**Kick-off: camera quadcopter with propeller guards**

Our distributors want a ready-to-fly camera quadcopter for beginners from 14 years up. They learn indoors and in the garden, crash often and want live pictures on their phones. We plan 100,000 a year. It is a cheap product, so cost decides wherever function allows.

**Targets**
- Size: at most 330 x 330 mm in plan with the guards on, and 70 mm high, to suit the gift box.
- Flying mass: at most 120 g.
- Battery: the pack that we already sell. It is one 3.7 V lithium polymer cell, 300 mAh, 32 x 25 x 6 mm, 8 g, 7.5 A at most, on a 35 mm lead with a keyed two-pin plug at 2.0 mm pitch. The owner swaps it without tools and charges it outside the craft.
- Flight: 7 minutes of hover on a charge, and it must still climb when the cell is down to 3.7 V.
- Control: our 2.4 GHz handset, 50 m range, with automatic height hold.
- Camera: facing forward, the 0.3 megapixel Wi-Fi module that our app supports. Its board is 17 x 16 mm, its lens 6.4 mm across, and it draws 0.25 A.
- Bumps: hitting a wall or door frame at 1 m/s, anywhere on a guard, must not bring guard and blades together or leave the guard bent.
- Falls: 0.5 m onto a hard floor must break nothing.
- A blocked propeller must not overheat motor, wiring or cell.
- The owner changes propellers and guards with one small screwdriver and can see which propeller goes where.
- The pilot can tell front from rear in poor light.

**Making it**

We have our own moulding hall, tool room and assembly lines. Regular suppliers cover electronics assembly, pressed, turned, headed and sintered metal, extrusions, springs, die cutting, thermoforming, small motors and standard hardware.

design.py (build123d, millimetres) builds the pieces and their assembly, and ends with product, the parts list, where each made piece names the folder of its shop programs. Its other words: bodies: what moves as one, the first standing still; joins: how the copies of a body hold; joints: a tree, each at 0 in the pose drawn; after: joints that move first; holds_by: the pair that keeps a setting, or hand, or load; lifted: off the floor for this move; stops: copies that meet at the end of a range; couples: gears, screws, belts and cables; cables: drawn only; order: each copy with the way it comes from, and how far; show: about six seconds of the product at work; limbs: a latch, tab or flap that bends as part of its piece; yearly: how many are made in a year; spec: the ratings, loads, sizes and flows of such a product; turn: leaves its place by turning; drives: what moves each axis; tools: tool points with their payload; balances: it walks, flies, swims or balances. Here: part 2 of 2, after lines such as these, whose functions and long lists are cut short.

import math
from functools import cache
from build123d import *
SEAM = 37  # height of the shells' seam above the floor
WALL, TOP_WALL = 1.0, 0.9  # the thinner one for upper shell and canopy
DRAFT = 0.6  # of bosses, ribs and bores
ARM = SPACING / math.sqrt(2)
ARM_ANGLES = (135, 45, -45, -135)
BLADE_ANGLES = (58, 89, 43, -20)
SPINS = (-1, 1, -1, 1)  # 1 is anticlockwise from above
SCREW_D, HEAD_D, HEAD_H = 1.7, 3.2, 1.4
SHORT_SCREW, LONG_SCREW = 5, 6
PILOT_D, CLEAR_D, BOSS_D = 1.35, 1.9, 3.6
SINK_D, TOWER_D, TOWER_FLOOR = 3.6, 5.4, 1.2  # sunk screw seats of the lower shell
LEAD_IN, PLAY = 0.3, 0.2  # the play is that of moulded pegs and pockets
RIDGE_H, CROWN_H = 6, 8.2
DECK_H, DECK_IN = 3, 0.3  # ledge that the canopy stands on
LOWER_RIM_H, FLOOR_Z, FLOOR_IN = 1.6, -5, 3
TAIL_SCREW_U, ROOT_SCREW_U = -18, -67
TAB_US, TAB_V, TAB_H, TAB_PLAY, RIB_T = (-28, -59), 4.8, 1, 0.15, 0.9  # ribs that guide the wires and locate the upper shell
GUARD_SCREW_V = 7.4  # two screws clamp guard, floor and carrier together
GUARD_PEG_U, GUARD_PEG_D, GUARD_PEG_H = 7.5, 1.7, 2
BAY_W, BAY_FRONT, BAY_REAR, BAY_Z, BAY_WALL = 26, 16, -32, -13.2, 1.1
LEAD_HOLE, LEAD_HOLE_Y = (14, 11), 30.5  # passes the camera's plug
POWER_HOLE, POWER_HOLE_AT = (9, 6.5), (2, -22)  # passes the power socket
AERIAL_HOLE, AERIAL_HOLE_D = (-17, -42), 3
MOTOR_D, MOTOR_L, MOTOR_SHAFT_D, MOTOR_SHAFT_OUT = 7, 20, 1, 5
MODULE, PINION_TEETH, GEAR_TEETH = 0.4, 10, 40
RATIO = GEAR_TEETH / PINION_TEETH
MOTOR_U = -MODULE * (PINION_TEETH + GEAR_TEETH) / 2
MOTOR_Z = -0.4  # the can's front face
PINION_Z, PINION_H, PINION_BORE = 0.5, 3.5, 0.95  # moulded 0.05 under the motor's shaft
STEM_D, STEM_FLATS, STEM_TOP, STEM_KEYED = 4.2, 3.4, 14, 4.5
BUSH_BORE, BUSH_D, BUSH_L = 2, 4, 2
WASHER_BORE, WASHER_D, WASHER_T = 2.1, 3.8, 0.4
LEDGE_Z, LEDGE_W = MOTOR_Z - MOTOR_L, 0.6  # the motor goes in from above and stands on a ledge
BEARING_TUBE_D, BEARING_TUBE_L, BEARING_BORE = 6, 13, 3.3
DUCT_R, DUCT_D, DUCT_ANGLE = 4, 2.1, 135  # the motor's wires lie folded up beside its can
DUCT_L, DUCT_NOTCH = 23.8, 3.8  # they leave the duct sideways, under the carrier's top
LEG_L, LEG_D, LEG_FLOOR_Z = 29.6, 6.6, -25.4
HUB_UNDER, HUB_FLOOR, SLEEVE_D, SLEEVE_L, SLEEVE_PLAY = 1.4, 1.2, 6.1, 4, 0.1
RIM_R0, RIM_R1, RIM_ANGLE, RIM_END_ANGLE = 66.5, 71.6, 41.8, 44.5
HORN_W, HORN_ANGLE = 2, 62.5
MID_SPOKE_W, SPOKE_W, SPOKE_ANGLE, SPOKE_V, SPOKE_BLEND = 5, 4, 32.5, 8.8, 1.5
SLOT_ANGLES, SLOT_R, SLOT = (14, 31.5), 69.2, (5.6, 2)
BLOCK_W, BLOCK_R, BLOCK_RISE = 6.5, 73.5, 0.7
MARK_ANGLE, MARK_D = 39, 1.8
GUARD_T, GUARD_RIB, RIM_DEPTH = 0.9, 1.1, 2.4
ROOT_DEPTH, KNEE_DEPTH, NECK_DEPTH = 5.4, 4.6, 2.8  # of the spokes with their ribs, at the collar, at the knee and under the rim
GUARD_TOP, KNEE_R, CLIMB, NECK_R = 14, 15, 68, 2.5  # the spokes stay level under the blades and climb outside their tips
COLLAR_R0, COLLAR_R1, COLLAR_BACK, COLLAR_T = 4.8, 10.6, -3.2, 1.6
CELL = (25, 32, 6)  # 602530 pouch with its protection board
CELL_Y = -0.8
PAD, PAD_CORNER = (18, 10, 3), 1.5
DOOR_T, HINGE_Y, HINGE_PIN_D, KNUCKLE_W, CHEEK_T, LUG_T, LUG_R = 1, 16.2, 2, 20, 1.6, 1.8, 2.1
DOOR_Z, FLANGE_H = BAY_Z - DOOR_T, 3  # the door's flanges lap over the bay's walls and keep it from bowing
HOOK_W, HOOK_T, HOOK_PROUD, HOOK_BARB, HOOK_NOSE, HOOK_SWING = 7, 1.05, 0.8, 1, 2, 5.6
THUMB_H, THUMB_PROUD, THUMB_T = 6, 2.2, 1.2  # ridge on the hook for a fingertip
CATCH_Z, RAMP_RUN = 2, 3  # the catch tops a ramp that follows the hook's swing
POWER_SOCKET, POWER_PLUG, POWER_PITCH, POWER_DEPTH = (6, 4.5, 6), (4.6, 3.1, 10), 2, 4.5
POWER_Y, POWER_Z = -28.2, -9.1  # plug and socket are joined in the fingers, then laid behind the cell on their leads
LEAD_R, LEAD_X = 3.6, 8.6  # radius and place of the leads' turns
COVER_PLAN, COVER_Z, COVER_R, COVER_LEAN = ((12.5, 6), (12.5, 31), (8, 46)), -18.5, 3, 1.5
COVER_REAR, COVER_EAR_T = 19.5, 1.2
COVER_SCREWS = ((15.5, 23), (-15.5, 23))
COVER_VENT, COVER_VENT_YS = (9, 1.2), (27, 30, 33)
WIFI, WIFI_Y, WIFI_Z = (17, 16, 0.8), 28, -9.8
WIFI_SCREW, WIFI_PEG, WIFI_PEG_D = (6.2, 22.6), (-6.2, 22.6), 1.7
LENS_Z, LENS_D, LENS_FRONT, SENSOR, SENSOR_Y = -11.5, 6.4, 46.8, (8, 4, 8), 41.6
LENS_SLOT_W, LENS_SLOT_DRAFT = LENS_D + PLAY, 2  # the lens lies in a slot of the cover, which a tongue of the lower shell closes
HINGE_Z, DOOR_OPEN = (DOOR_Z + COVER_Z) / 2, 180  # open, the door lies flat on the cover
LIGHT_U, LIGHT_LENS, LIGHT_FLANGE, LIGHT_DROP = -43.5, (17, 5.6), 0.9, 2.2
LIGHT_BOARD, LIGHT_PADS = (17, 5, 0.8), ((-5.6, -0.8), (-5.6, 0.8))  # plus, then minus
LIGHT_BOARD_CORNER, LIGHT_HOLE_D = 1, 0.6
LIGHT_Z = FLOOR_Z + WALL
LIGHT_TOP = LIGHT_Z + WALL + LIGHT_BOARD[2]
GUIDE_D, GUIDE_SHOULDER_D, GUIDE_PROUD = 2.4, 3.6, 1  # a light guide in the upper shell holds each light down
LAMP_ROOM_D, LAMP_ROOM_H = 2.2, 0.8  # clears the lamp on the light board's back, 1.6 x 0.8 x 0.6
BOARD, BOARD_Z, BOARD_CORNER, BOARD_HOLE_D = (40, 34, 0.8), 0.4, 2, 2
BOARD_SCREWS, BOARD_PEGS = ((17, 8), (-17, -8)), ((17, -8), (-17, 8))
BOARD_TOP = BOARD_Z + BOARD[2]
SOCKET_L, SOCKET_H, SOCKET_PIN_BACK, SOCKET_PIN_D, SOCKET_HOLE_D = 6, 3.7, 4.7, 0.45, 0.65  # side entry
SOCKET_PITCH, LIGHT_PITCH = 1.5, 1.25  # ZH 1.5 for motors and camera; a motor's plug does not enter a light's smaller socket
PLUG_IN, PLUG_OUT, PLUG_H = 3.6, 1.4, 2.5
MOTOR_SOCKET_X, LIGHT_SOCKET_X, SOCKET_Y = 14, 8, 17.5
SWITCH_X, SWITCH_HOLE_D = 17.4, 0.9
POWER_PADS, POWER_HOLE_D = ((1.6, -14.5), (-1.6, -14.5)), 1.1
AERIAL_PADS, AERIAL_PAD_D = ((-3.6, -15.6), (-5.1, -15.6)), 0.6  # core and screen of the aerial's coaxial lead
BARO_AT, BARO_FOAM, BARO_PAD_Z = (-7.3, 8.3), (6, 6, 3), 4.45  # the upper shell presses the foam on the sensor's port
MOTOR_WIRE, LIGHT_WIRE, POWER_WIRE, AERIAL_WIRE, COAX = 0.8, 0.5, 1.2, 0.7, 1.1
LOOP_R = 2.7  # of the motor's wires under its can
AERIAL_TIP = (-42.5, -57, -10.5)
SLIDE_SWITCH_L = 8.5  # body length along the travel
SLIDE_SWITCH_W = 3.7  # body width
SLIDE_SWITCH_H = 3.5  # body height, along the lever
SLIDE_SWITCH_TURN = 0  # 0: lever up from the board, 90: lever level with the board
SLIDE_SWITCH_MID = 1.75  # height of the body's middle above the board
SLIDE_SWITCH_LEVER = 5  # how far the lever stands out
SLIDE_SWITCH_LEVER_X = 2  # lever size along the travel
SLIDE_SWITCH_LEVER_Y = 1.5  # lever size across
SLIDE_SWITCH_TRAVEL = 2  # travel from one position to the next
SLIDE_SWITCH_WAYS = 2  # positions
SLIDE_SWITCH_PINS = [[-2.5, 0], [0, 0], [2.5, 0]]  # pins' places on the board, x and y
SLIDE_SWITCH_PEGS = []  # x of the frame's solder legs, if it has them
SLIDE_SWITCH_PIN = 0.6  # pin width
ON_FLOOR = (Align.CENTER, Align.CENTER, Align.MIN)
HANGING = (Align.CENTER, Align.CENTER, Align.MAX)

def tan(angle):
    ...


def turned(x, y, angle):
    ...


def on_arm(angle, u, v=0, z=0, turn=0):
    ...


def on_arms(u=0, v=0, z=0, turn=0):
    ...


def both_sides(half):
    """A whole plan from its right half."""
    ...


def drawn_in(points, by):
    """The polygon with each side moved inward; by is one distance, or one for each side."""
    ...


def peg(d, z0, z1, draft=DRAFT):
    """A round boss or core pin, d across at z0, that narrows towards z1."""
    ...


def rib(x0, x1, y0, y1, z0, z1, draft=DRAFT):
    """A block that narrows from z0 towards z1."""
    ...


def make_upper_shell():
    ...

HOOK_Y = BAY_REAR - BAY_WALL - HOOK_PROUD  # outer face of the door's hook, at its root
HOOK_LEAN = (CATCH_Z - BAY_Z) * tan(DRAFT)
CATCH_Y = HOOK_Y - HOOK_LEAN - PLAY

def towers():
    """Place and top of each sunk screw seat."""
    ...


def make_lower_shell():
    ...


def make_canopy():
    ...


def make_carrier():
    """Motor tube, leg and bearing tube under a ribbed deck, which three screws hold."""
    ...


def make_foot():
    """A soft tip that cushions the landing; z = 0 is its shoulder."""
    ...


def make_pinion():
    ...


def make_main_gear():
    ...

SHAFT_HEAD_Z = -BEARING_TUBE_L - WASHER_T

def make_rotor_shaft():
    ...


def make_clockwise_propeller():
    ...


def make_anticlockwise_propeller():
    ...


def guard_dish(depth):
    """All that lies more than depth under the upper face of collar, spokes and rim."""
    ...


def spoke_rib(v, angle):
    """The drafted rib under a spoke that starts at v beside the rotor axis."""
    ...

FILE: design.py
def guard_collar():
    """Half a ring round the bearing tube, with a flange that takes the spokes' ribs."""
    inner = COLLAR_R1 - GUARD_RIB
    with BuildPart() as collar:
        with BuildSketch(Plane.XZ), Locations((0, FLOOR_Z)):
            Polygon((COLLAR_R0, 0), (COLLAR_R0, -COLLAR_T), (inner - 0.1, -COLLAR_T), (inner, -ROOT_DEPTH), (COLLAR_R1 - 0.1, -ROOT_DEPTH), (COLLAR_R1, 0), align=None)
        revolve(axis=Axis.Z)
        split(bisect_by=Plane.YZ.offset(COLLAR_BACK))
    return collar.part


def rim_rib_plan():
    """What stays deep of the rim: a rib along its inner edge, and the horns."""
    with BuildSketch() as plan:
        Circle(RIM_R0 + HORN_W + 1)
        Polygon((0, 0), turned(150, 0, -RIM_END_ANGLE), (150, 0), turned(150, 0, RIM_END_ANGLE), align=None, mode=Mode.SUBTRACT)
        Circle(RIM_R0 + GUARD_RIB)
        Circle(RIM_R0, mode=Mode.SUBTRACT)
    return plan.sketch


def guard_plan():
    """Plan of spokes and rim."""
    with BuildSketch() as plan:
        Rectangle(BLOCK_R, MID_SPOKE_W, align=(Align.MIN, Align.CENTER))
        for side in (1, -1):
            with Locations(Location((0, side * SPOKE_V), side * SPOKE_ANGLE)):
                Rectangle(BLOCK_R, SPOKE_W, align=(Align.MIN, Align.CENTER))
        Circle(RIM_R0 + 0.5, mode=Mode.INTERSECT)
        Circle(COLLAR_R1 - GUARD_RIB / 2, mode=Mode.SUBTRACT)
        outer, middle = RIM_R0 + HORN_W, RIM_R0 + HORN_W / 2
        with BuildLine():
            ThreePointArc(turned(RIM_R0, 0, -HORN_ANGLE), (RIM_R0, 0), turned(RIM_R0, 0, HORN_ANGLE))
            ThreePointArc(turned(RIM_R1, 0, -RIM_ANGLE), (RIM_R1, 0), turned(RIM_R1, 0, RIM_ANGLE))
            for s in (1, -1):
                Line(turned(RIM_R1, 0, s * RIM_ANGLE), turned(outer, 0, s * RIM_END_ANGLE))
                ThreePointArc(turned(outer, 0, s * RIM_END_ANGLE), turned(outer, 0, s * (RIM_END_ANGLE + 5)), turned(outer, 0, s * HORN_ANGLE))
                ThreePointArc(turned(outer, 0, s * HORN_ANGLE), turned(middle, s * HORN_W / 2, s * HORN_ANGLE), turned(RIM_R0, 0, s * HORN_ANGLE))
        make_face()
        fillet([p for p in plan.vertices() if abs(math.hypot(p.X, p.Y) - RIM_R0) < 0.01 and abs(p.Y) < p.X * tan(RIM_END_ANGLE)], SPOKE_BLEND)
        with Locations(*(Location(turned(SLOT_R, 0, s * a), s * a + 90) for a in SLOT_ANGLES for s in (1, -1))):
            Ellipse(SLOT[0] / 2, SLOT[1] / 2, mode=Mode.SUBTRACT)
    return plan.sketch


@cache
def make_guard():
    with BuildPart() as relief:
        add(guard_dish(GUARD_T))
        extrude(rim_rib_plan().moved(Location((0, 0, GUARD_TOP))), amount=RIM_DEPTH, dir=(0, 0, -1), mode=Mode.SUBTRACT)
    with BuildPart() as guard:
        extrude(guard_plan(), amount=30, both=True)
        add(guard_dish(0), mode=Mode.INTERSECT)
        add(relief.part, mode=Mode.SUBTRACT)
        add(guard_collar())
        for side in (1, 0, -1):
            add(spoke_rib(side * SPOKE_V, side * SPOKE_ANGLE))
        add(rib(RIM_R0 - 0.3, BLOCK_R, -BLOCK_W / 2, BLOCK_W / 2, GUARD_TOP - GUARD_T - 0.2, GUARD_TOP + BLOCK_RISE, 2))
        with Locations((GUARD_PEG_U, 0)):
            add(peg(GUARD_PEG_D, FLOOR_Z, FLOOR_Z + GUARD_PEG_H - LEAD_IN))
            add(peg(GUARD_PEG_D - 0.05, FLOOR_Z + GUARD_PEG_H - LEAD_IN, FLOOR_Z + GUARD_PEG_H, 40))
        with Locations((0, GUARD_SCREW_V), (0, -GUARD_SCREW_V)):
            Hole(CLEAR_D / 2)
        with Locations(*((*turned(SLOT_R, 0, s * MARK_ANGLE), GUARD_TOP) for s in (1, -1))):
            Hole(MARK_D / 2, 0.3)
    return guard.part


# ---------------------------------------------------------------- belly


DOOR_W = BAY_W + 2 * (BAY_WALL + PLAY + DOOR_T)
CHEEK_R = BAY_Z - HINGE_Z - PLAY / 2  # the cheeks run under the bay's rim, which keeps the pins in their lugs


def cheek_block(side):
    """The drafted slice in which one cheek of the door's hinge lies."""
    x = side * (KNUCKLE_W - CHEEK_T) / 2
    return rib(x - CHEEK_T / 2 + 0.05, x + CHEEK_T / 2 - 0.05, HINGE_Y - 2 * CHEEK_R, HINGE_Y + 2 * CHEEK_R, BAY_Z, HINGE_Z - 2 * CHEEK_R)


@cache
def make_battery_door():
    half, shoulder, top = DOOR_W / 2, HINGE_Y - LUG_R - 0.5, CATCH_Z + HOOK_NOSE
    with BuildPart() as cheeks:
        with BuildSketch(Plane.YZ), Locations((HINGE_Y, HINGE_Z)):
            Circle(CHEEK_R)
            Rectangle(CHEEK_R, DOOR_Z + DOOR_T / 2 - HINGE_Z, align=(Align.MAX, Align.MIN))
        extrude(amount=half, both=True)
        add(cheek_block(1), mode=Mode.INTERSECT)
        with BuildSketch(Plane.YZ.offset((KNUCKLE_W - CHEEK_T) / 2)), Locations((HINGE_Y, HINGE_Z)):
            Circle(HINGE_PIN_D / 2)
        extrude(amount=CHEEK_T / 2 + PLAY + LUG_T)
        mirror(about=Plane.YZ)
    with BuildPart() as hook:
        outer, inner = HOOK_Y - HOOK_LEAN, HOOK_Y + HOOK_T
        with BuildSketch(Plane.YZ):
            Polygon((HOOK_Y, BAY_Z), (inner + 0.5, BAY_Z), (inner, BAY_Z + 0.5), (inner - HOOK_LEAN, top), (outer + 0.2, top),
                    (CATCH_Y - HOOK_BARB, CATCH_Z + 0.3), (CATCH_Y - HOOK_BARB, CATCH_Z), (outer, CATCH_Z), align=None)
            ridge, tip = BAY_Z + THUMB_H, HOOK_Y - THUMB_PROUD
            Polygon((tip, ridge - THUMB_T / 2 + 0.1), (HOOK_Y + 0.1, ridge - THUMB_T / 2), (HOOK_Y + 0.1, ridge + THUMB_T / 2), (tip, ridge + THUMB_T / 2 - 0.1), align=None)
        extrude(amount=HOOK_W, both=True)
        add(rib(-HOOK_W / 2, HOOK_W / 2, HOOK_Y - 3, HOOK_Y + 4, BAY_Z, top), mode=Mode.INTERSECT)
    with BuildPart() as door:
        with BuildSketch(Plane.XY.offset(DOOR_Z)) as plan:
            Polygon(*both_sides(((half, HOOK_Y), (half, shoulder), (KNUCKLE_W / 2, shoulder), (KNUCKLE_W / 2, HINGE_Y))), align=None)
            fillet(plan.vertices().group_by(Axis.Y)[0], 1)
        extrude(amount=DOOR_T)
        for side in (1, -1):
            x = side * (half - DOOR_T / 2)
            add(rib(x - DOOR_T / 2, x + DOOR_T / 2, HOOK_Y + 1, shoulder, BAY_Z, BAY_Z + FLANGE_H, 1))
        add(cheeks.part)
        add(hook.part)
    return door.part


@cache
def make_battery_pad():
    with BuildPart() as pad:
        with BuildSketch():
            RectangleRounded(*PAD[:2], PAD_CORNER)
        extrude(amount=PAD[2])
    return pad.part


@cache
def cover_skin(wall=0):
    inset = wall * (1 - tan(COVER_LEAN))
    with BuildPart() as skin:
        with BuildSketch(Plane((0, 0, FLOOR_Z + wall), x_dir=(-1, 0, 0), z_dir=(0, 0, -1))) as plan:
            Polygon(*drawn_in(both_sides(COVER_PLAN), inset), align=None)
            fillet(plan.vertices(), 5 - inset)
        extrude(amount=FLOOR_Z - COVER_Z, taper=COVER_LEAN)
        fillet(skin.faces().sort_by(Axis.Z)[0].edges(), COVER_R - wall)
    return skin.part


LUG_TOP = HINGE_Z + 0.7


def cover_mouth():
    """The cover is open at the rear, where two lugs cradle the door's pins."""
    r, rear = (HINGE_PIN_D + PLAY) / 2, HINGE_Y - LUG_R
    with BuildPart() as mouth:
        with BuildSketch(Plane.YZ):
            with BuildLine():
                Polyline((HINGE_Y + r, HINGE_Z), (HINGE_Y + r + PLAY, FLOOR_Z), (HINGE_Y + r + PLAY, 0), (0, 0), (0, -30), (rear, -30), (rear, LUG_TOP),
                         (HINGE_Y - r - 0.1, LUG_TOP), (HINGE_Y - r, HINGE_Z))
                ThreePointArc((HINGE_Y - r, HINGE_Z), (HINGE_Y, HINGE_Z - r), (HINGE_Y + r, HINGE_Z))
            make_face()
        extrude(amount=20, both=True)
        with Locations((0, COVER_REAR, 0)):
            Box(KNUCKLE_W + 2 * PLAY, COVER_REAR, 30, align=(Align.CENTER, Align.MAX, Align.MAX))
    return mouth.part


def lens_slot():
    r = LENS_SLOT_W / 2
    with BuildPart() as slot:
        with BuildSketch(Plane.XZ.offset(-COVER_PLAN[-1][1])):
            with BuildLine():
                Polyline(*both_sides(((r, LENS_Z), (r - LENS_Z * tan(LENS_SLOT_DRAFT), 0))))
                ThreePointArc((-r, LENS_Z), (0, LENS_Z - r), (r, LENS_Z))
            make_face()
        extrude(amount=2 * WALL, both=True)
    return slot.part


@cache
def make_camera_cover():
    with BuildPart() as cover:
        add(cover_skin())
        with BuildSketch(Plane.XY.offset(FLOOR_Z)):
            with Locations((0, COVER_SCREWS[0][1])):
                SlotCenterToCenter(2 * COVER_SCREWS[0][0], 5)
        extrude(amount=-COVER_EAR_T)
        add(cover_skin(WALL), mode=Mode.SUBTRACT)
        with Locations(*((side * (KNUCKLE_W / 2 + PLAY + LUG_T / 2), HINGE_Y + 1, COVER_Z) for side in (1, -1))):
            Box(LUG_T, 4 * LUG_R, LUG_TOP - COVER_Z, align=ON_FLOOR)
        add(cover_mouth(), mode=Mode.SUBTRACT)
        with Locations(*COVER_SCREWS):
            Hole(CLEAR_D / 2)
        add(lens_slot(), mode=Mode.SUBTRACT)
        with BuildSketch(Plane.XY.offset(COVER_Z)):
            with Locations(*((0, y) for y in COVER_VENT_YS)):
                SlotOverall(*COVER_VENT)
        extrude(amount=WALL, mode=Mode.SUBTRACT)
    return cover.part


@cache
def make_light_lens():
    """A trough under an arm; z = 0 is the underside of its flange."""
    length, width = LIGHT_LENS
    with BuildPart() as lens:
        with BuildSketch():
            SlotOverall(length + 2 * LIGHT_FLANGE, width + 2 * LIGHT_FLANGE)
        extrude(amount=WALL)
        with BuildSketch():
            SlotOverall(length, width)
        extrude(amount=-LIGHT_DROP)
        fillet(lens.faces().sort_by(Axis.Z)[0].edges(), 1.1)
        with BuildSketch(Plane.XY.offset(WALL)):
            SlotOverall(length - 2 * WALL, width - 2 * WALL)
        extrude(amount=-LIGHT_DROP, mode=Mode.SUBTRACT)
    return lens.part


@cache
def make_light_guide():
    """Brings the upper lamp's light to the arm's top; z = 0 lies on the light board."""
    r, shoulder = GUIDE_D / 2, RIDGE_H - TOP_WALL - LIGHT_TOP
    roof = shoulder + TOP_WALL
    with BuildPart() as guide:
        with BuildSketch(Plane.XZ):
            Polygon((0, LAMP_ROOM_H), (LAMP_ROOM_D / 2, LAMP_ROOM_H), (LAMP_ROOM_D / 2 + 0.05, 0), (GUIDE_SHOULDER_D / 2 - shoulder * tan(DRAFT), 0),
                    (GUIDE_SHOULDER_D / 2, shoulder), (r, shoulder), (r, roof), (r - 0.7, roof + GUIDE_PROUD), (0, roof + GUIDE_PROUD), align=None)
        revolve(axis=Axis.Z)
    return guide.part


# ---------------------------------------------------------------- boards


def sockets():
    """Name, pins' places along its width, and place on the flight board of each socket; its mouth faces its own +y."""
    signs = [[math.copysign(1, c) for c in turned(1, 0, angle)] for angle in ARM_ANGLES]
    arms = [(f"{kind} {k}", pin_xs(2, pitch), Location((sx * x, sy * SOCKET_Y), 90 - 90 * sy))
            for kind, x, pitch in (("motor", MOTOR_SOCKET_X, SOCKET_PITCH), ("light", LIGHT_SOCKET_X, LIGHT_PITCH)) for k, (sx, sy) in enumerate(signs, 1)]
    return arms + [("camera", pin_xs(3, SOCKET_PITCH), Location((0, SOCKET_Y)))]


def pin_xs(ways, pitch):
    return [pitch * (k - (ways - 1) / 2) for k in range(ways)]


def socket_pins(xs, place):
    return [tuple((place * Location((x, -SOCKET_PIN_BACK))).position)[:2] for x in xs]


SWITCH_PINS = [(SWITCH_X, along) for along, _ in SLIDE_SWITCH_PINS]


@cache
def make_flight_board():
    with BuildPart() as board:
        with BuildSketch():
            RectangleRounded(*BOARD[:2], BOARD_CORNER)
        extrude(amount=BOARD[2])
        pins = [pin for _, xs, place in sockets() for pin in socket_pins(xs, place)]
        for d, places in ((BOARD_HOLE_D, BOARD_SCREWS + BOARD_PEGS), (SOCKET_HOLE_D, pins), (SWITCH_HOLE_D, SWITCH_PINS), (POWER_HOLE_D, POWER_PADS), (AERIAL_PAD_D, AERIAL_PADS)):
            with Locations(*places):
                Hole(d / 2)
    return board.part


@cache
def make_light_board():
    with BuildPart() as board:
        with BuildSketch():
            RectangleRounded(*LIGHT_BOARD[:2], LIGHT_BOARD_CORNER)
        extrude(amount=LIGHT_BOARD[2])
        with Locations(*LIGHT_PADS):
            Hole(LIGHT_HOLE_D / 2)
    return board.part


@cache
def make_barometer_foam():
    with BuildPart() as foam:
        with BuildSketch():
            RectangleRounded(*BARO_FOAM[:2], PAD_CORNER)
        extrude(amount=BARO_FOAM[2])
    return foam.part


# ---------------------------------------------------------------- bought parts


def tapping_screw(length):
    with BuildPart() as screw:
        with BuildSketch(Plane.XZ):
            with BuildLine():
                Polyline((HEAD_D / 2, 0.7), (HEAD_D / 2, 0), (SCREW_D / 2, 0), (SCREW_D / 2, 0.8 * SCREW_D - length), (0.15, -length), (0, -length), (0, HEAD_H), (0.7, HEAD_H))
                TangentArc((0.7, HEAD_H), (HEAD_D / 2, 0.7), tangent=(1, 0))
            make_face()
        revolve(axis=Axis.Z)
        for turn in (0, 90):
            with BuildSketch(Plane.XZ.rotated((0, 0, turn))):
                Polygon((-1, HEAD_H), (-0.3, 0.4), (0.3, 0.4), (1, HEAD_H), align=None)
            extrude(amount=0.22, both=True, mode=Mode.SUBTRACT)
    return screw.part


def make_short_screw():
    return tapping_screw(SHORT_SCREW)


def make_long_screw():
    return tapping_screw(LONG_SCREW)


def make_motor_can():
    with BuildPart() as can:
        Cylinder(MOTOR_D / 2, MOTOR_L, align=HANGING)
        fillet(can.edges().group_by(Axis.Z)[-1], 0.4)
        Cylinder(1.25, 0.5, align=ON_FLOOR)
        with Locations((0, 0, -MOTOR_L)):
            Cylinder(MOTOR_D / 2 - 0.5, 0.8, mode=Mode.SUBTRACT)  # brush cap
        with Locations((0, 0, 0.5)):
            Hole(MOTOR_SHAFT_D / 2 + 0.03, MOTOR_L - 1.5)
    return can.part


def make_motor_shaft():
    with BuildPart() as shaft:
        with Locations((0, 0, MOTOR_SHAFT_OUT)):
            Cylinder(MOTOR_SHAFT_D / 2, MOTOR_SHAFT_OUT + MOTOR_L - 3, align=HANGING)
        chamfer(shaft.edges().group_by(Axis.Z)[-1], 0.1)
    return shaft.part


def make_bush():
    with BuildPart() as bush:
        Cylinder(BUSH_D / 2, BUSH_L, align=ON_FLOOR)
        chamfer(bush.edges().filter_by(GeomType.CIRCLE), 0.2)
        Hole(BUSH_BORE / 2)
    return bush.part


def make_thrust_washer():
    with BuildPart() as washer:
        Cylinder(WASHER_D / 2, WASHER_T, align=ON_FLOOR)
        Hole(WASHER_BORE / 2)
    return washer.part


def make_battery():
    width, length, thick = CELL
    with BuildPart() as cell:
        with Locations((0, 2, 0)):
            Box(width, length - 4, thick, align=HANGING)
        fillet(cell.edges().filter_by(Axis.Y), 1.5)
        with Locations((0, 2 - length / 2, -0.4)):
            Box(width - 2, 4, thick - 0.6, align=HANGING)  # protection board under tape
    return cell.part


def make_power_socket():
    with BuildPart() as socket:
        Box(*POWER_SOCKET, align=ON_FLOOR)
        Box(POWER_PLUG[0] + 0.05, POWER_PLUG[1] + 0.05, POWER_DEPTH, align=ON_FLOOR, mode=Mode.SUBTRACT)
        with Locations((0, POWER_PLUG[1] / 2, 0)):
            Box(1.3, 0.9, POWER_DEPTH, align=ON_FLOOR, mode=Mode.SUBTRACT)  # keyway
    return socket.part


def make_battery_plug():
    with BuildPart() as plug:
        Box(POWER_PLUG[0] + 0.08, POWER_PLUG[1] + 0.08, POWER_PLUG[2], align=HANGING)
        with Locations((0, POWER_PLUG[1] / 2, 0)):
            Box(1.1, 0.7, POWER_DEPTH, align=HANGING)  # key
        with Locations((0, 0, -POWER_PLUG[2])):
            Box(POWER_SOCKET[0], POWER_PLUG[1] + 0.6, 0.8, align=ON_FLOOR)  # grip
    return plug.part


def board_socket(ways, pitch=SOCKET_PITCH):
    width = pitch * (ways + 1)
    with BuildPart() as socket:
        Box(width, SOCKET_L, SOCKET_H, align=(Align.CENTER, Align.MAX, Align.MIN))
        with Locations((0, 0, SOCKET_H / 2)):
            Box(width - 1, 2 * PLUG_IN, PLUG_H, mode=Mode.SUBTRACT)
        with Locations((0, 0, SOCKET_H)):
            Box(1, 2 * PLUG_IN, 2, mode=Mode.SUBTRACT)  # keyway
        with Locations(*((x, -SOCKET_PIN_BACK) for x in pin_xs(ways, pitch))):
            Cylinder(SOCKET_PIN_D / 2, 2.2, align=HANGING)
    return socket.part


def lead_plug(ways, pitch=SOCKET_PITCH):
    width = pitch * (ways + 1)
    with BuildPart() as plug:
        with Locations((0, -PLUG_IN, SOCKET_H / 2)):
            Box(width - 0.97, PLUG_IN + PLUG_OUT, PLUG_H + 0.03, align=(Align.CENTER, Align.MIN, Align.CENTER))
            Box(0.8, PLUG_IN, SOCKET_H / 2 - 0.1, align=(Align.CENTER, Align.MIN, Align.MIN))  # key
        with Locations((0, PLUG_OUT - 0.3, SOCKET_H / 2)):
            Box(width, 0.6, PLUG_H + 0.5)  # grip
    return plug.part


def make_two_way_socket():
    return board_socket(2)


def make_light_socket():
    return board_socket(2, LIGHT_PITCH)


def make_camera_socket():
    return board_socket(3)


def make_two_way_plug():
    return lead_plug(2)


def make_light_plug():
    return lead_plug(2, LIGHT_PITCH)


def make_camera_plug():
    return lead_plug(3)


def make_slide_switch_body():
    run = SLIDE_SWITCH_TRAVEL * (SLIDE_SWITCH_WAYS - 1)
    with BuildPart() as body:
        with Locations(Location((0, 0, SLIDE_SWITCH_MID), (SLIDE_SWITCH_TURN, 0, 0))):
            Box(SLIDE_SWITCH_L - 0.4, SLIDE_SWITCH_W - 0.4, SLIDE_SWITCH_H)  # base
            with Locations((0, 0, 0.4)):
                Box(SLIDE_SWITCH_L, SLIDE_SWITCH_W, SLIDE_SWITCH_H - 0.8)  # steel frame folded round it
            with Locations((0, 0, SLIDE_SWITCH_H / 2)):
                Box(SLIDE_SWITCH_LEVER_X + run + 0.2, SLIDE_SWITCH_LEVER_Y + 0.2, 2, mode=Mode.SUBTRACT)
        with Locations(*[(x, y, -1.2) for x, y in SLIDE_SWITCH_PINS]):
            Box(SLIDE_SWITCH_PIN, 0.4, 4)
        for x in SLIDE_SWITCH_PEGS:
            with Locations((x, 0, -1)):
                Box(0.3, 1.1, 4)
    return body.part


def make_slide_switch_lever():
    with BuildPart() as lever:
        with Locations(Location((-SLIDE_SWITCH_TRAVEL * (SLIDE_SWITCH_WAYS - 1) / 2, 0, SLIDE_SWITCH_MID), (SLIDE_SWITCH_TURN, 0, 0))):
            with Locations((0, 0, SLIDE_SWITCH_H / 2 - 0.95)):
                Box(SLIDE_SWITCH_LEVER_X, SLIDE_SWITCH_LEVER_Y, SLIDE_SWITCH_LEVER + 0.95, align=(Align.CENTER, Align.CENTER, Align.MIN))
    return lever.part


def make_camera():
    """Wi-Fi board with its shield, the ribbon, and the image sensor with its lens."""
    with BuildPart() as camera:
        with Locations((0, WIFI_Y, WIFI_Z)):
            Box(*WIFI, align=ON_FLOOR)
            with Locations((0, 2.5, 0)):
                Box(8.4, 9, 1.6, align=HANGING)
        with Locations((0, WIFI_Y + WIFI[1] / 2 - 1, WIFI_Z + 0.2)):
            Box(6, SENSOR_Y - WIFI_Y - WIFI[1] / 2, 0.4, align=(Align.CENTER, Align.MIN, Align.MIN))
        with Locations((0, SENSOR_Y, LENS_Z)):
            Box(*SENSOR)
        with BuildSketch(Plane.XZ.offset(-SENSOR_Y)):
            with Locations((0, LENS_Z)):
                Circle(LENS_D / 2)
        extrude(amount=SENSOR_Y - LENS_FRONT)
        chamfer(camera.faces().sort_by(Axis.Y)[-1].edges(), LEAD_IN)
        with Locations((0, LENS_FRONT, LENS_Z)):
            Cone(0.9, 3.3, 1.6, rotation=(-90, 0, 0), mode=Mode.SUBTRACT)
        with Locations(WIFI_SCREW, WIFI_PEG):
            Hole(CLEAR_D / 2)
    return camera.part


# ---------------------------------------------------------------- the craft

ON_SEAM = Location((0, 0, SEAM))
UPSIDE_DOWN = Location((0, 0, 0), (180, 0, 0))
ARMS = [ON_SEAM * place for place in on_arms()]
ROTORS = [ON_SEAM * on_arm(arm, 0, turn=blade - arm) for arm, blade in zip(ARM_ANGLES, BLADE_ANGLES)]
MOTORS = [arm * Location((MOTOR_U, 0, MOTOR_Z)) for arm in ARMS]
PINIONS = [ON_SEAM * on_arm(arm, MOTOR_U, 0, PINION_Z, 180 / PINION_TEETH + RATIO * (arm + 180 - blade)) for arm, blade in zip(ARM_ANGLES, BLADE_ANGLES)]
SOCKETS = [ON_SEAM * Location((0, 0, BOARD_TOP)) * place for _, _, place in sockets()]
PAIR_L = POWER_SOCKET[2] + POWER_PLUG[2] - POWER_DEPTH
POWER_PLACE = ON_SEAM * Location((POWER_SOCKET[2] - PAIR_L / 2, POWER_Y, POWER_Z), (0, -90, 0))  # the socket's mouth faces +x
SWITCH_PLACE = ON_SEAM * Location((SWITCH_X, 0, BOARD_Z), 90) * UPSIDE_DOWN

if __name__ == "__main__":
    upper_shell, lower_shell, canopy = make_upper_shell(), make_lower_shell(), make_canopy()
    carrier, foot, guard = make_carrier(), make_foot(), make_guard()
    motor_can, motor_shaft, pinion = make_motor_can(), make_motor_shaft(), make_pinion()
    main_gear, rotor_shaft, bush, thrust_washer = make_main_gear(), make_rotor_shaft(), make_bush(), make_thrust_washer()
    clockwise_propeller, anticlockwise_propeller = make_clockwise_propeller(), make_anticlockwise_propeller()
    battery_door, battery_pad, battery = make_battery_door(), make_battery_pad(), make_battery()
    power_socket, battery_plug = make_power_socket(), make_battery_plug()
    camera_cover, camera = make_camera_cover(), make_camera()
    light_lens, light_guide, light_board = make_light_lens(), make_light_guide(), make_light_board()
    flight_board, barometer_foam = make_flight_board(), make_barometer_foam()
    two_way_socket, two_way_plug, camera_socket, camera_plug = make_two_way_socket(), make_two_way_plug(), make_camera_socket(), make_camera_plug()
    light_socket, light_plug = make_light_socket(), make_light_plug()
    switch_body, switch_lever = make_slide_switch_body(), make_slide_switch_lever()
    short_screw, long_screw = make_short_screw(), make_long_screw()
    seats = [ON_SEAM * place * Location((0, 0, top - TOWER_FLOOR)) * UPSIDE_DOWN for place, top in towers()]
    assembly = Compound(children=[
        ON_SEAM * lower_shell,  # Lower shell-1
        ON_SEAM * upper_shell,  # Upper shell-1
        ON_SEAM * canopy,  # Canopy-1
        *[arm * carrier for arm in ARMS],  # Carrier
        *[arm * Location((MOTOR_U, 0, -LEG_L)) * foot for arm in ARMS],  # Foot
        *[arm * guard for arm in ARMS],  # Guard
        *[place * motor_can for place in MOTORS],  # Motor can
        *[place * motor_shaft for place in MOTORS],  # Motor shaft
        *[place * pinion for place in PINIONS],  # Pinion
        *[arm * Location((0, 0, z)) * bush for z in (-BUSH_L, -BEARING_TUBE_L) for arm in ARMS],  # Bush
        *[arm * Location((0, 0, SHAFT_HEAD_Z)) * thrust_washer for arm in ARMS],  # Thrust washer
        *[rotor * rotor_shaft for rotor in ROTORS],  # Rotor shaft
        *[rotor * main_gear for rotor in ROTORS],  # Main gear
        *[rotor * Location((0, 0, STEM_TOP)) * clockwise_propeller for rotor in ROTORS[0::2]],  # Clockwise propeller
        *[rotor * Location((0, 0, STEM_TOP)) * anticlockwise_propeller for rotor in ROTORS[1::2]],  # Anticlockwise propeller
        *[rotor * Location((0, 0, STEM_TOP + HUB_FLOOR)) * long_screw for rotor in ROTORS],  # Propeller screw
        *[arm * Location((0, side * GUARD_SCREW_V, FLOOR_Z - COLLAR_T)) * UPSIDE_DOWN * long_screw for arm in ARMS for side in (1, -1)],  # Guard screw
        *[seat * long_screw for seat in seats[:4]],  # Pod screw
        *[seat * short_screw for seat in seats[4:]],  # Shell screw
        *[ON_SEAM * Location((*at, BOARD_TOP)) * short_screw for at in BOARD_SCREWS],  # Board screw
        *[ON_SEAM * Location((*at, FLOOR_Z - COVER_EAR_T)) * UPSIDE_DOWN * short_screw for at in COVER_SCREWS],  # Cover screw
        ON_SEAM * Location((*WIFI_SCREW, WIFI_Z)) * UPSIDE_DOWN * short_screw,  # Camera screw-1
        *[arm * Location((LIGHT_U, 0, LIGHT_Z)) * light_lens for arm in ARMS[:2]],  # Front lens
        *[arm * Location((LIGHT_U, 0, LIGHT_Z)) * light_lens for arm in ARMS[2:]],  # Rear lens
        *[arm * Location((LIGHT_U, 0, LIGHT_TOP)) * light_guide for arm in ARMS[:2]],  # Front light guide
        *[arm * Location((LIGHT_U, 0, LIGHT_TOP)) * light_guide for arm in ARMS[2:]],  # Rear light guide
        *[arm * Location((LIGHT_U, 0, LIGHT_TOP)) * UPSIDE_DOWN * light_board for arm in ARMS],  # Light board
        ON_SEAM * Location((0, 0, BOARD_Z)) * flight_board,  # Flight board-1
        ON_SEAM * Location((*BARO_AT, BARO_PAD_Z)) * UPSIDE_DOWN * barometer_foam,  # Barometer foam-1
        *[place * two_way_socket for place in SOCKETS[:4]],  # Two-way socket
        *[place * two_way_plug for place in SOCKETS[:4]],  # Two-way plug
        *[place * light_socket for place in SOCKETS[4:8]],  # Light socket
        *[place * light_plug for place in SOCKETS[4:8]],  # Light plug
        SOCKETS[-1] * camera_socket,  # Camera socket-1
        SOCKETS[-1] * camera_plug,  # Camera plug-1
        SWITCH_PLACE * switch_body,  # Slide switch body-1
        SWITCH_PLACE * switch_lever,  # Slide switch lever-1
        POWER_PLACE * power_socket,  # Power socket-1
        POWER_PLACE * Location((0, 0, POWER_DEPTH)) * battery_plug,  # Battery plug-1
        ON_SEAM * Location((0, CELL_Y, FLOOR_Z)) * battery,  # Battery-1
        ON_SEAM * battery_door,  # Battery door-1
        ON_SEAM * Location((0, CELL_Y, BAY_Z)) * battery_pad,  # Battery pad-1
        ON_SEAM * camera_cover,  # Camera cover-1
        ON_SEAM * camera,  # Camera-1
    ])


def wire(d, colour, points, start, end):
    """A cable through points over the seam; it leaves the first along start and reaches the last along end."""
    points = [Vector(*p) + Vector(0, 0, SEAM) for p in points]
    ways = [Vector(*start), *((b - a).normalized() * (c - b).length + (c - b).normalized() * (b - a).length for a, b, c in zip(points, points[1:], points[2:])), Vector(*end)]
    return {"d": d, "finish": f"{colour} plastic", "through": [["frame", [round(c, 2) for c in p], [round(c, 3) for c in w.normalized()]] for p, w in zip(points, ways)]}

def arm_wires(angle, spin):
    """The motor's and the light's wires, laid out on the front right arm and mirrored into the arm at angle."""
    sx, sy = (math.copysign(1, c) for c in turned(1, 0, angle))
    along = lambda u, v, z: (*turned(ARM + u, v, 45), z)
    mirrored = lambda points: [(sx * x, sy * y, z) for x, y, z in points]
    hand = sx * sy  # in a mirrored arm the duct lies on the other side, and the wires cross over

    def in_duct(r, aside, z):
        u, v = turned(r, aside, DUCT_ANGLE)
        return along(MOTOR_U + u, hand * v, z)

    rear, plug_y, plug_z = LEDGE_Z + 0.4, SOCKET_Y + PLUG_OUT, BOARD_TOP + SOCKET_H / 2
    pad_u, pad_v, pad_z = LIGHT_U + LIGHT_PADS[0][0], LIGHT_PADS[1][1], LIGHT_TOP
    wires = []
    for e in (1, -1):
        plus, pair, lane, pin = e * hand > 0, e * MOTOR_WIRE / 2, 3.7 + e * MOTOR_WIRE / 2, e * SOCKET_PITCH / 2
        aside, bend = -hand * pair, -DUCT_NOTCH - 0.8
        points = [in_duct(DUCT_R - 2 * LOOP_R, aside, rear), in_duct(DUCT_R - LOOP_R, aside, rear - LOOP_R), in_duct(DUCT_R, aside, rear), in_duct(DUCT_R, aside, rear + 1.2),
                  in_duct(DUCT_R, aside, bend - 1), in_duct(DUCT_R, aside, bend), in_duct(DUCT_R + 0.3 * LOOP_R, aside, bend + 0.7 * LOOP_R), in_duct(DUCT_R + LOOP_R, aside, bend + LOOP_R),
                  along(TAIL_SCREW_U - 1, hand * 5.2 + pair, -1.5), along(TAB_US[0], 1.8 * (1 + hand) + pair, 0.3),
                  along(LIGHT_U, lane, 0.5), along(TAB_US[1], lane, 0.6), along(ROOT_SCREW_U, lane, 0.8), along(ROOT_SCREW_U - 7, lane + 0.4, 1.8),
                  (MOTOR_SOCKET_X - pin + 1.6, plug_y + 3.4, plug_z - 0.5), (MOTOR_SOCKET_X - pin, plug_y, plug_z)]
        colour = (("blue", "red") if spin > 0 else ("black", "white"))[plus]
        wires.append(wire(MOTOR_WIRE, colour, mirrored(points), (0, 0, -1), (0, -sy, 0)))
        pin = e * LIGHT_PITCH / 2
        points = [along(pad_u, e * pad_v, pad_z), along(pad_u - 2.6, e * pad_v + 0.5, pad_z + 2.4), along(TAB_US[1], lane - 0.6, -0.6), along(ROOT_SCREW_U, lane, -0.7),
                  along(ROOT_SCREW_U - 6, lane + 1.6, -0.2), (LIGHT_SOCKET_X - pin + 2.4, plug_y + 4.4 + pair, plug_z - 1.3), (LIGHT_SOCKET_X - pin, plug_y, plug_z)]
        wires.append(wire(LIGHT_WIRE, "red" if plus else "yellow", mirrored(points), (0, 0, 1), (0, -sy, 0)))
    return wires


def power_wires():
    """The socket's lead, 50 long, and the cell's, 35 long: both lift out of the bay. Each lies in one turn behind the cell."""
    wires, lane = [], POWER_Y + 2 * LEAD_R
    for (x, y), colour, e in zip(POWER_PADS, ("red", "black"), (-1, 1)):
        pin, step = POWER_Z + e * POWER_PITCH / 2, e * (POWER_WIRE + 0.2) / 2
        turn = lambda side, z: [(side * LEAD_X, lane, z), (side * (LEAD_X + LEAD_R), lane - LEAD_R, (z + pin) / 2), (side * LEAD_X, POWER_Y, pin), (side * PAIR_L / 2, POWER_Y, pin)]
        down, upper, lower = POWER_HOLE_AT[0] + 1.5 - step, FLOOR_Z - 1.7 + step, BAY_Z + 2 + step
        points = [(x, y, BOARD_TOP), (x, y, 6), ((x + down) / 2, (y + lane) / 2, 10), (down, lane, 6), (down, lane, upper + LEAD_R + 1), (down - LEAD_R - 1, lane, upper), *turn(-1, upper)]
        wires.append(wire(POWER_WIRE, colour, points, (0, 0, 1), (1, 0, 0)))
        points = [(-LEAD_X - 1, CELL_Y - CELL[1] / 2, POWER_Z + step), (-LEAD_X + LEAD_R - 0.5, lane, lower + 0.4), (0, lane, lower), *turn(1, lower)]
        wires.append(wire(POWER_WIRE, colour, points, (0, -1, 0), (-1, 0, 0)))
    return wires


def signal_wires():
    wires, plug_z, wifi_top = [], BOARD_TOP + SOCKET_H / 2, WIFI_Z + WIFI[2]
    for x, colour in zip(pin_xs(3, SOCKET_PITCH), ("red", "black", "yellow")):
        points = [(x, SOCKET_Y + PLUG_OUT, plug_z), (x, LEAD_HOLE_Y - 5, 0.8), (x, LEAD_HOLE_Y + 0.5, 0.6), (x, LEAD_HOLE_Y + 3.8, -2.6), (x, LEAD_HOLE_Y + 3.4, wifi_top)]
        wires.append(wire(MOTOR_WIRE, colour, points, (0, 1, 0), (0, 0, -1)))
    (x, y), (hx, hy) = AERIAL_PADS[0], AERIAL_HOLE
    hole, way = (hx, hy, FLOOR_Z + WALL / 2), (-0.6, -0.5, -0.6)
    wires.append(wire(COAX, "grey", [(x, y, BOARD_TOP), (x - 0.2, y - 4, 5.2), (x - 1.2, y - 9.5, 0.8), (x - 4, y - 16, -0.8), (hx + 4, hy + 4, -1.6), hole], (0, 0, 1), way))
    wires.append(wire(AERIAL_WIRE, "white", [hole, (hx - 7, hy - 5, FLOOR_Z - 3.5), AERIAL_TIP], way, (-2, -1, -0.1)))
    x, y = 3.6, LEAD_HOLE_Y + 2
    points = [(x, y, wifi_top), (x, y, FLOOR_Z + WALL), (x, y + 1, DECK_H), (x, y + 6, 9), (x, y + 11, 9.4), (x, y + 16, 7.8)]
    wires.append(wire(AERIAL_WIRE, "white", points, (0, 0, 1), (0, 1, -0.4)))
    return wires


FOUR = (1, 2, 3, 4)
UP, DOWN = [0, 0, 1], [0, 0, -1]
PROPELLERS = {k: f"{'Clockwise' if spin < 0 else 'Anticlockwise'} propeller-{(k + 1) // 2}" for k, spin in zip(FOUR, SPINS)}
LENSES = ("Front lens-1", "Front lens-2", "Rear lens-1", "Rear lens-2")
LIGHT_GUIDES = [lens.replace("lens", "light guide") for lens in LENSES]
MOTOR = "coreless motor 7 x 20, shaft 1, 3.7 V, 48000 rpm"
SLIDE_SWITCH = "slide switch SPDT, 8.5 x 3.7, 2 mm travel, lever 5"
TOP_RPM = 8300
DOOR_HINGE = [0, HINGE_Y, SEAM + HINGE_Z]


def copies(name, count=4, first=1):
    return [f"{name}-{k}" for k in range(first, first + count)]


def put(what, way=None, travel=20):
    return {"put": [what] if isinstance(what, str) else list(what), **({"from": way, "travel": travel} if way else {})}


def spot(place):
    return [round(c, 3) for c in place.position]


def drive_steps(k):
    return [
        {"group": f"motor {k}", "steps": [put([f"Motor can-{k}", f"Motor shaft-{k}"]), put(f"Pinion-{k}", UP, 10)]},
        {"group": f"shaft {k}", "steps": [put(f"Rotor shaft-{k}"), put(f"Thrust washer-{k}", UP, 25)]},
        {"group": f"drive {k}", "steps": [
            put(f"Carrier-{k}"), put(f"Bush-{k}", UP, 10), put(f"Bush-{k + 4}", DOWN), put(f"Foot-{k}", DOWN, 10),
            put(f"@motor {k}", UP, 25), put(f"@shaft {k}", DOWN, 50), put(f"Main gear-{k}", UP, 15)]},
        put(f"@drive {k}", UP, 50),
    ]


BOARD_SOCKETS = (*copies("Two-way socket"), *copies("Light socket"), "Camera socket-1")

product = {
    "name": "X15WF camera quadcopter with propeller guards",
    "yearly": 100000,
    "pieces": {
        "Lower shell": {"folder": "lower_shell", "material": "ABS", "finish": "black plastic"},
        "Upper shell": {"folder": "upper_shell", "material": "ABS", "finish": "black plastic"},
        "Canopy": {"folder": "canopy", "material": "ABS", "finish": "black plastic"},
        "Battery door": {"folder": "battery_door", "material": "ABS", "finish": "black plastic"},
        "Camera cover": {"folder": "camera_cover", "material": "ABS", "finish": "black plastic"},
        "Carrier": {"folder": "carrier", "material": "ABS", "finish": "black plastic"},
        "Foot": {"folder": "foot", "material": "TPE", "finish": "black rubber"},
        "Guard": {"folder": "guard", "material": "PP", "finish": "#ff7a14 plastic"},
        "Clockwise propeller": {"folder": "clockwise_propeller", "material": "PP", "finish": "black plastic"},
        "Anticlockwise propeller": {"folder": "anticlockwise_propeller", "material": "PP", "finish": "black plastic"},
        "Main gear": {"folder": "main_gear", "material": "PA6", "finish": "white plastic"},
        "Pinion": {"folder": "pinion", "material": "acetal (POM)", "finish": "white plastic"},
        "Rotor shaft": {"folder": "rotor_shaft", "material": "stainless steel 304", "finish": "stainless steel"},
        "Front lens": {"folder": "light_lens", "material": "PC", "finish": "#35c060 plastic"},
        "Rear lens": {"folder": "light_lens", "material": "PC", "finish": "#d8281e plastic"},
        "Front light guide": {"folder": "light_guide", "material": "PC", "finish": "#35c060 plastic"},
        "Rear light guide": {"folder": "light_guide", "material": "PC", "finish": "#d8281e plastic"},
        "Flight board": {"folder": "flight_board", "material": "FR4", "finish": "red FR4"},
        "Light board": {"folder": "light_board", "material": "FR4", "finish": "white FR4"},
        "Battery pad": {"folder": "battery_pad", "material": "foam", "finish": "dark grey foam"},
        "Barometer foam": {"folder": "barometer_foam", "material": "foam", "finish": "dark grey foam"},
        "Motor can": {"bought": MOTOR, "material": "steel, nickel plated", "finish": "nickel", "grams": 3.31},
        "Motor shaft": {"bought": MOTOR, "material": "stainless steel", "finish": "steel", "grams": 0.18},
        "Bush": {"bought": "sintered bronze bush 2 x 4 x 2", "material": "sintered bronze", "finish": "bronze", "grams": 0.12},
        "Thrust washer": {"bought": "PTFE washer 2.1 x 3.8 x 0.4", "material": "PTFE", "finish": "white plastic", "grams": 0.01},
        "Battery": {"bought": "lithium polymer pouch cell 602530, 3.7 V, 300 mAh, 25C, with protection board, thermistor and leads", "material": "foil pouch, lithium polymer", "finish": "silver foil", "grams": 8.2},
        "Battery plug": {"bought": "keyed battery plug, 2 ways at 2.0 mm, 1 mm solid pins, 9 A", "material": "PA6", "finish": "white plastic", "grams": 0.12},
        "Power socket": {"bought": "keyed in-line battery socket, 2 ways at 2.0 mm, 1 mm solid pins, 9 A", "material": "PA6", "finish": "white plastic", "grams": 0.15},
        "Camera": {"bought": "Wi-Fi camera module, 0.3 megapixel, 480p, 2.4 GHz, 3.7 V 0.25 A", "material": "circuit board with lens holder", "finish": "black plastic", "grams": 2.2},
        "Two-way socket": {"bought": "keyed board socket, 1.5 mm pitch, 2 ways, side entry, 2 A", "material": "PA6", "finish": "white plastic", "grams": 0.08},
        "Two-way plug": {"bought": "keyed crimp plug, 1.5 mm pitch, 2 ways, 2 A", "material": "PA6", "finish": "white plastic", "grams": 0.05},
        "Light socket": {"bought": "keyed board socket, 1.25 mm pitch, 2 ways, side entry, 1 A", "material": "PA6", "finish": "white plastic", "grams": 0.07},
        "Light plug": {"bought": "keyed crimp plug, 1.25 mm pitch, 2 ways, 1 A", "material": "PA6", "finish": "white plastic", "grams": 0.04},
        "Camera socket": {"bought": "keyed board socket, 1.5 mm pitch, 3 ways, side entry, 2 A", "material": "PA6", "finish": "white plastic", "grams": 0.11},
        "Camera plug": {"bought": "keyed crimp plug, 1.5 mm pitch, 3 ways, 2 A", "material": "PA6", "finish": "white plastic", "grams": 0.07},
        "Slide switch body": {"bought": SLIDE_SWITCH, "material": "zinc steel", "finish": "zinc steel", "grams": 0.24},
        "Slide switch lever": {"bought": SLIDE_SWITCH, "material": "pom", "finish": "black plastic", "grams": 0.04},
        **{f"{name} screw": {"bought": f"TAPPING {SCREW_D}x{LONG_SCREW}", "finish": "nickel"} for name in ("Propeller", "Guard", "Pod")},
        **{f"{name} screw": {"bought": f"TAPPING {SCREW_D}x{SHORT_SCREW}", "finish": "nickel"} for name in ("Shell", "Board", "Cover", "Camera")},
    },
    "bodies": {
        "frame": ["Lower shell-1"],
        **{f"rotor {k}": [f"Rotor shaft-{k}", f"Main gear-{k}", PROPELLERS[k], f"Propeller screw-{k}"] for k in FOUR},
        **{f"motor {k}": [f"Motor shaft-{k}", f"Pinion-{k}"] for k in FOUR},
        "door": ["Battery door-1", "Battery pad-1"],
        "switch": ["Slide switch lever-1"],
    },
    "joins": [
        *([f"{a}-{k}", f"{b}-{k}", "press"] for k in FOUR for a, b in (("Motor can", "Carrier"), ("Pinion", "Motor shaft"), ("Rotor shaft", "Main gear"))),
        *([f"Foot-{k}", f"Carrier-{k}", "snap"] for k in FOUR),
        *([f"Bush-{k + lower}", f"Carrier-{k}", "press"] for k in FOUR for lower in (0, 4)),
        *([board, lens, "glue"] for board, lens in zip(copies("Light board"), LENSES)),
        *([socket, "Flight board-1", "solder"] for socket in (*BOARD_SOCKETS, "Slide switch body-1")),
        # The plugs hold by the friction of their contacts and are pulled by hand
        *([socket.replace("socket", "plug"), socket, "press"] for socket in BOARD_SOCKETS),
        ["Battery plug-1", "Power socket-1", "press"],
        ["Barometer foam-1", "Upper shell-1", "glue"],
        *([guide, "Upper shell-1", "press"] for guide in LIGHT_GUIDES),
        ["Battery pad-1", "Battery door-1", "glue"],
    ],
    "joints": [
        *({"name": f"rotor {k}", "type": "hinge", "on": "frame", "moves": f"rotor {k}", "at": spot(place), "axis": UP} for k, place in zip(FOUR, ROTORS)),
        *({"name": f"motor {k}", "type": "hinge", "on": "frame", "moves": f"motor {k}", "at": spot(place), "axis": UP} for k, place in zip(FOUR, MOTORS)),
        {"name": "door", "type": "hinge", "on": "frame", "moves": "door", "at": DOOR_HINGE, "axis": [1, 0, 0], "range": [0, DOOR_OPEN],
         "after": {"hook": -HOOK_SWING}, "lifted": True, "holds_by": ["hook", "Lower shell-1"]},
        {"name": "switch", "type": "slide", "on": "frame", "moves": "switch", "at": spot(SWITCH_PLACE), "axis": [0, 1, 0], "range": [0, SLIDE_SWITCH_TRAVEL], "holds_by": ["Slide switch lever-1", "Slide switch body-1"]},
    ],
    "limbs": [{"name": "hook", "of": "Battery door-1", "box": [[-HOOK_W, HOOK_Y - 3, BAY_Z + 0.5], [HOOK_W, HOOK_Y + 3, CATCH_Z + 2 * HOOK_NOSE]],
               "at": [0, HOOK_Y + HOOK_T / 2, SEAM + BAY_Z + 0.5], "axis": [1, 0, 0], "range": [-HOOK_SWING, 0]}],
    "stops": [
        {"joint": "door", "at": 0, "between": ["Battery door-1", "Lower shell-1"]},
        {"joint": "door", "at": DOOR_OPEN, "between": ["Battery door-1", "Camera cover-1"]},
        *({"joint": "switch", "at": at, "between": ["Slide switch lever-1", "Slide switch body-1"]} for at in (0, SLIDE_SWITCH_TRAVEL)),
    ],
    "couples": [{"follows": f"motor {k}", "drive": f"rotor {k}", "ratio": -RATIO, "between": [f"Pinion-{k}", f"Main gear-{k}"]} for k in FOUR],
    # The motor gives 0.75 mN m at 1.1 A steadily and 1.08 mN m at 1.55 A; times 4, less a tenth for the gears.
    # Hover takes 2.3 mN m at 5800 rpm. Full throttle lifts 165 g on a fresh cell and 137 g at 3.7 V; the cell lasts 4 to 5 minutes.
    "drives": [{"joint": f"rotor {k}", "by": [f"Motor can-{k}", f"Motor shaft-{k}"], "rated": 0.0027, "peak": 0.0039, "speed": 6 * TOP_RPM} for k in FOUR],
    "tools": [{"on": "Camera-1", "at": [0, LENS_FRONT, SEAM + LENS_Z], "payload_kg": 0}],
    "balances": True,
    # Rail VBAT: the cell, 3.7 V, 7.5 A at most; 3.8 A in hover, 6.6 A at full throttle on a fresh cell, 7.4 A with all motors at their limit.
    # It comes over its protection board, the battery plug, the power socket and two AWG 24 wires.
    # Rail VSW: VBAT behind the slide switch, 0.3 A, for the regulator and the camera. Switched off, the gates' pull-downs hold all motors off.
    # Rail +3V0: regulator U5, 3.0 V, 40 mA, for the controller U1, the inertial sensor U2, the barometer U3 and the receiver U4, all on the flight board.
    # Motors 1 to 4: from VBAT through Q1 to Q4 (20 A) with flywheel diodes and the shunts R10 to R13, sockets J1 to J4 (2 A), two AWG 28 wires along each arm.
    # A blocked motor would take 5 A: U1 reads each shunt, holds each motor to 1.75 A by its pulse width, and stops all four when one stays there for 0.3 s.
    # Lights 1 to 4: 32 mA each, 22 for the lens and 10 for the guide, from VBAT through Q5, sockets J5 to J8 (1 A), two AWG 32 wires along each arm.
    # Camera: 0.25 A from VSW, and its trigger from U1, socket J9, three AWG 28 wires through the floor.
    # Aerials, each a quarter wave of 31 mm with a free end: the receiver's is the bared core of a coaxial lead, matched by L1 and C14, and leaves the tail on the left;
    # the camera's lies under the canopy. There are no brakes, encoders or fans.
    "cables": [*(w for angle, spin in zip(ARM_ANGLES, SPINS) for w in arm_wires(angle, spin)), *power_wires(), *signal_wires()],
    "order": [
        put("Lower shell-1"),
        put(LENSES, UP),
        put(copies("Light board"), UP),
        *(step for k in FOUR for step in drive_steps(k)),
        {"group": "board", "steps": [
            put("Flight board-1"), put(BOARD_SOCKETS, UP, 10), put(["Slide switch body-1", "Slide switch lever-1"], DOWN, 10)]},
        put("@board", UP, 30),
        put(copies("Board screw", 2), UP),
        put([*copies("Two-way plug", 2), *copies("Light plug", 2)], [0, 1, 0], 5),
        put([*copies("Two-way plug", 2, 3), *copies("Light plug", 2, 3)], [0, -1, 0], 5),
        # The camera's plug and aerial go up through the floor while the shell is open
        put("Camera-1", DOWN, 20),
        put("Camera screw-1", DOWN, 20),
        put("Camera plug-1", [0, 1, 0], 5),
        {"group": "top", "steps": [put("Upper shell-1"), put("Barometer foam-1", DOWN, 15), put(LIGHT_GUIDES, DOWN, 15)]},
        put("@top", UP, 30),
        put(copies("Pod screw") + copies("Shell screw"), DOWN, 40),
        {"group": "power plugs", "steps": [put("Power socket-1"), put("Battery plug-1", [1, 0, 0], 8)]},
        put("Battery-1", DOWN, 15),
        put("@power plugs", DOWN, 15),
        {"group": "door", "steps": [put("Battery door-1"), put("Battery pad-1", UP, 20)]},
        {**put("@door", DOWN, 40), "turn": {"at": DOOR_HINGE, "axis": [1, 0, 0], "angle": 25}},
        put("Camera cover-1", DOWN, 20),
        put(copies("Cover screw", 2), DOWN, 40),
        put("Canopy-1", UP, 30),
        put(copies("Shell screw", 3, 5), DOWN, 40),
        put(PROPELLERS.values(), UP),
        put(copies("Propeller screw"), UP),
        put(copies("Guard"), DOWN, 60),
        put(copies("Guard screw", 8), DOWN, 40),
    ],
    "show": [
        {"move": {"switch": SLIDE_SWITCH_TRAVEL}, "seconds": 0.6},
        {"light": True, "seconds": 0.4},
        {"move": {f"rotor {k}": 360 * spin for k, spin in zip(FOUR, SPINS)}, "seconds": 1.5},
        {"move": {f"rotor {k}": 2520 * spin for k, spin in zip(FOUR, SPINS)}, "seconds": 3.5, "steady": True},
    ],
    "spec": {
        "grams": 85,
        "size": [295, 295, 60],
        "volts": 3.7,
        "watts": 14,  # in hover
    },
}
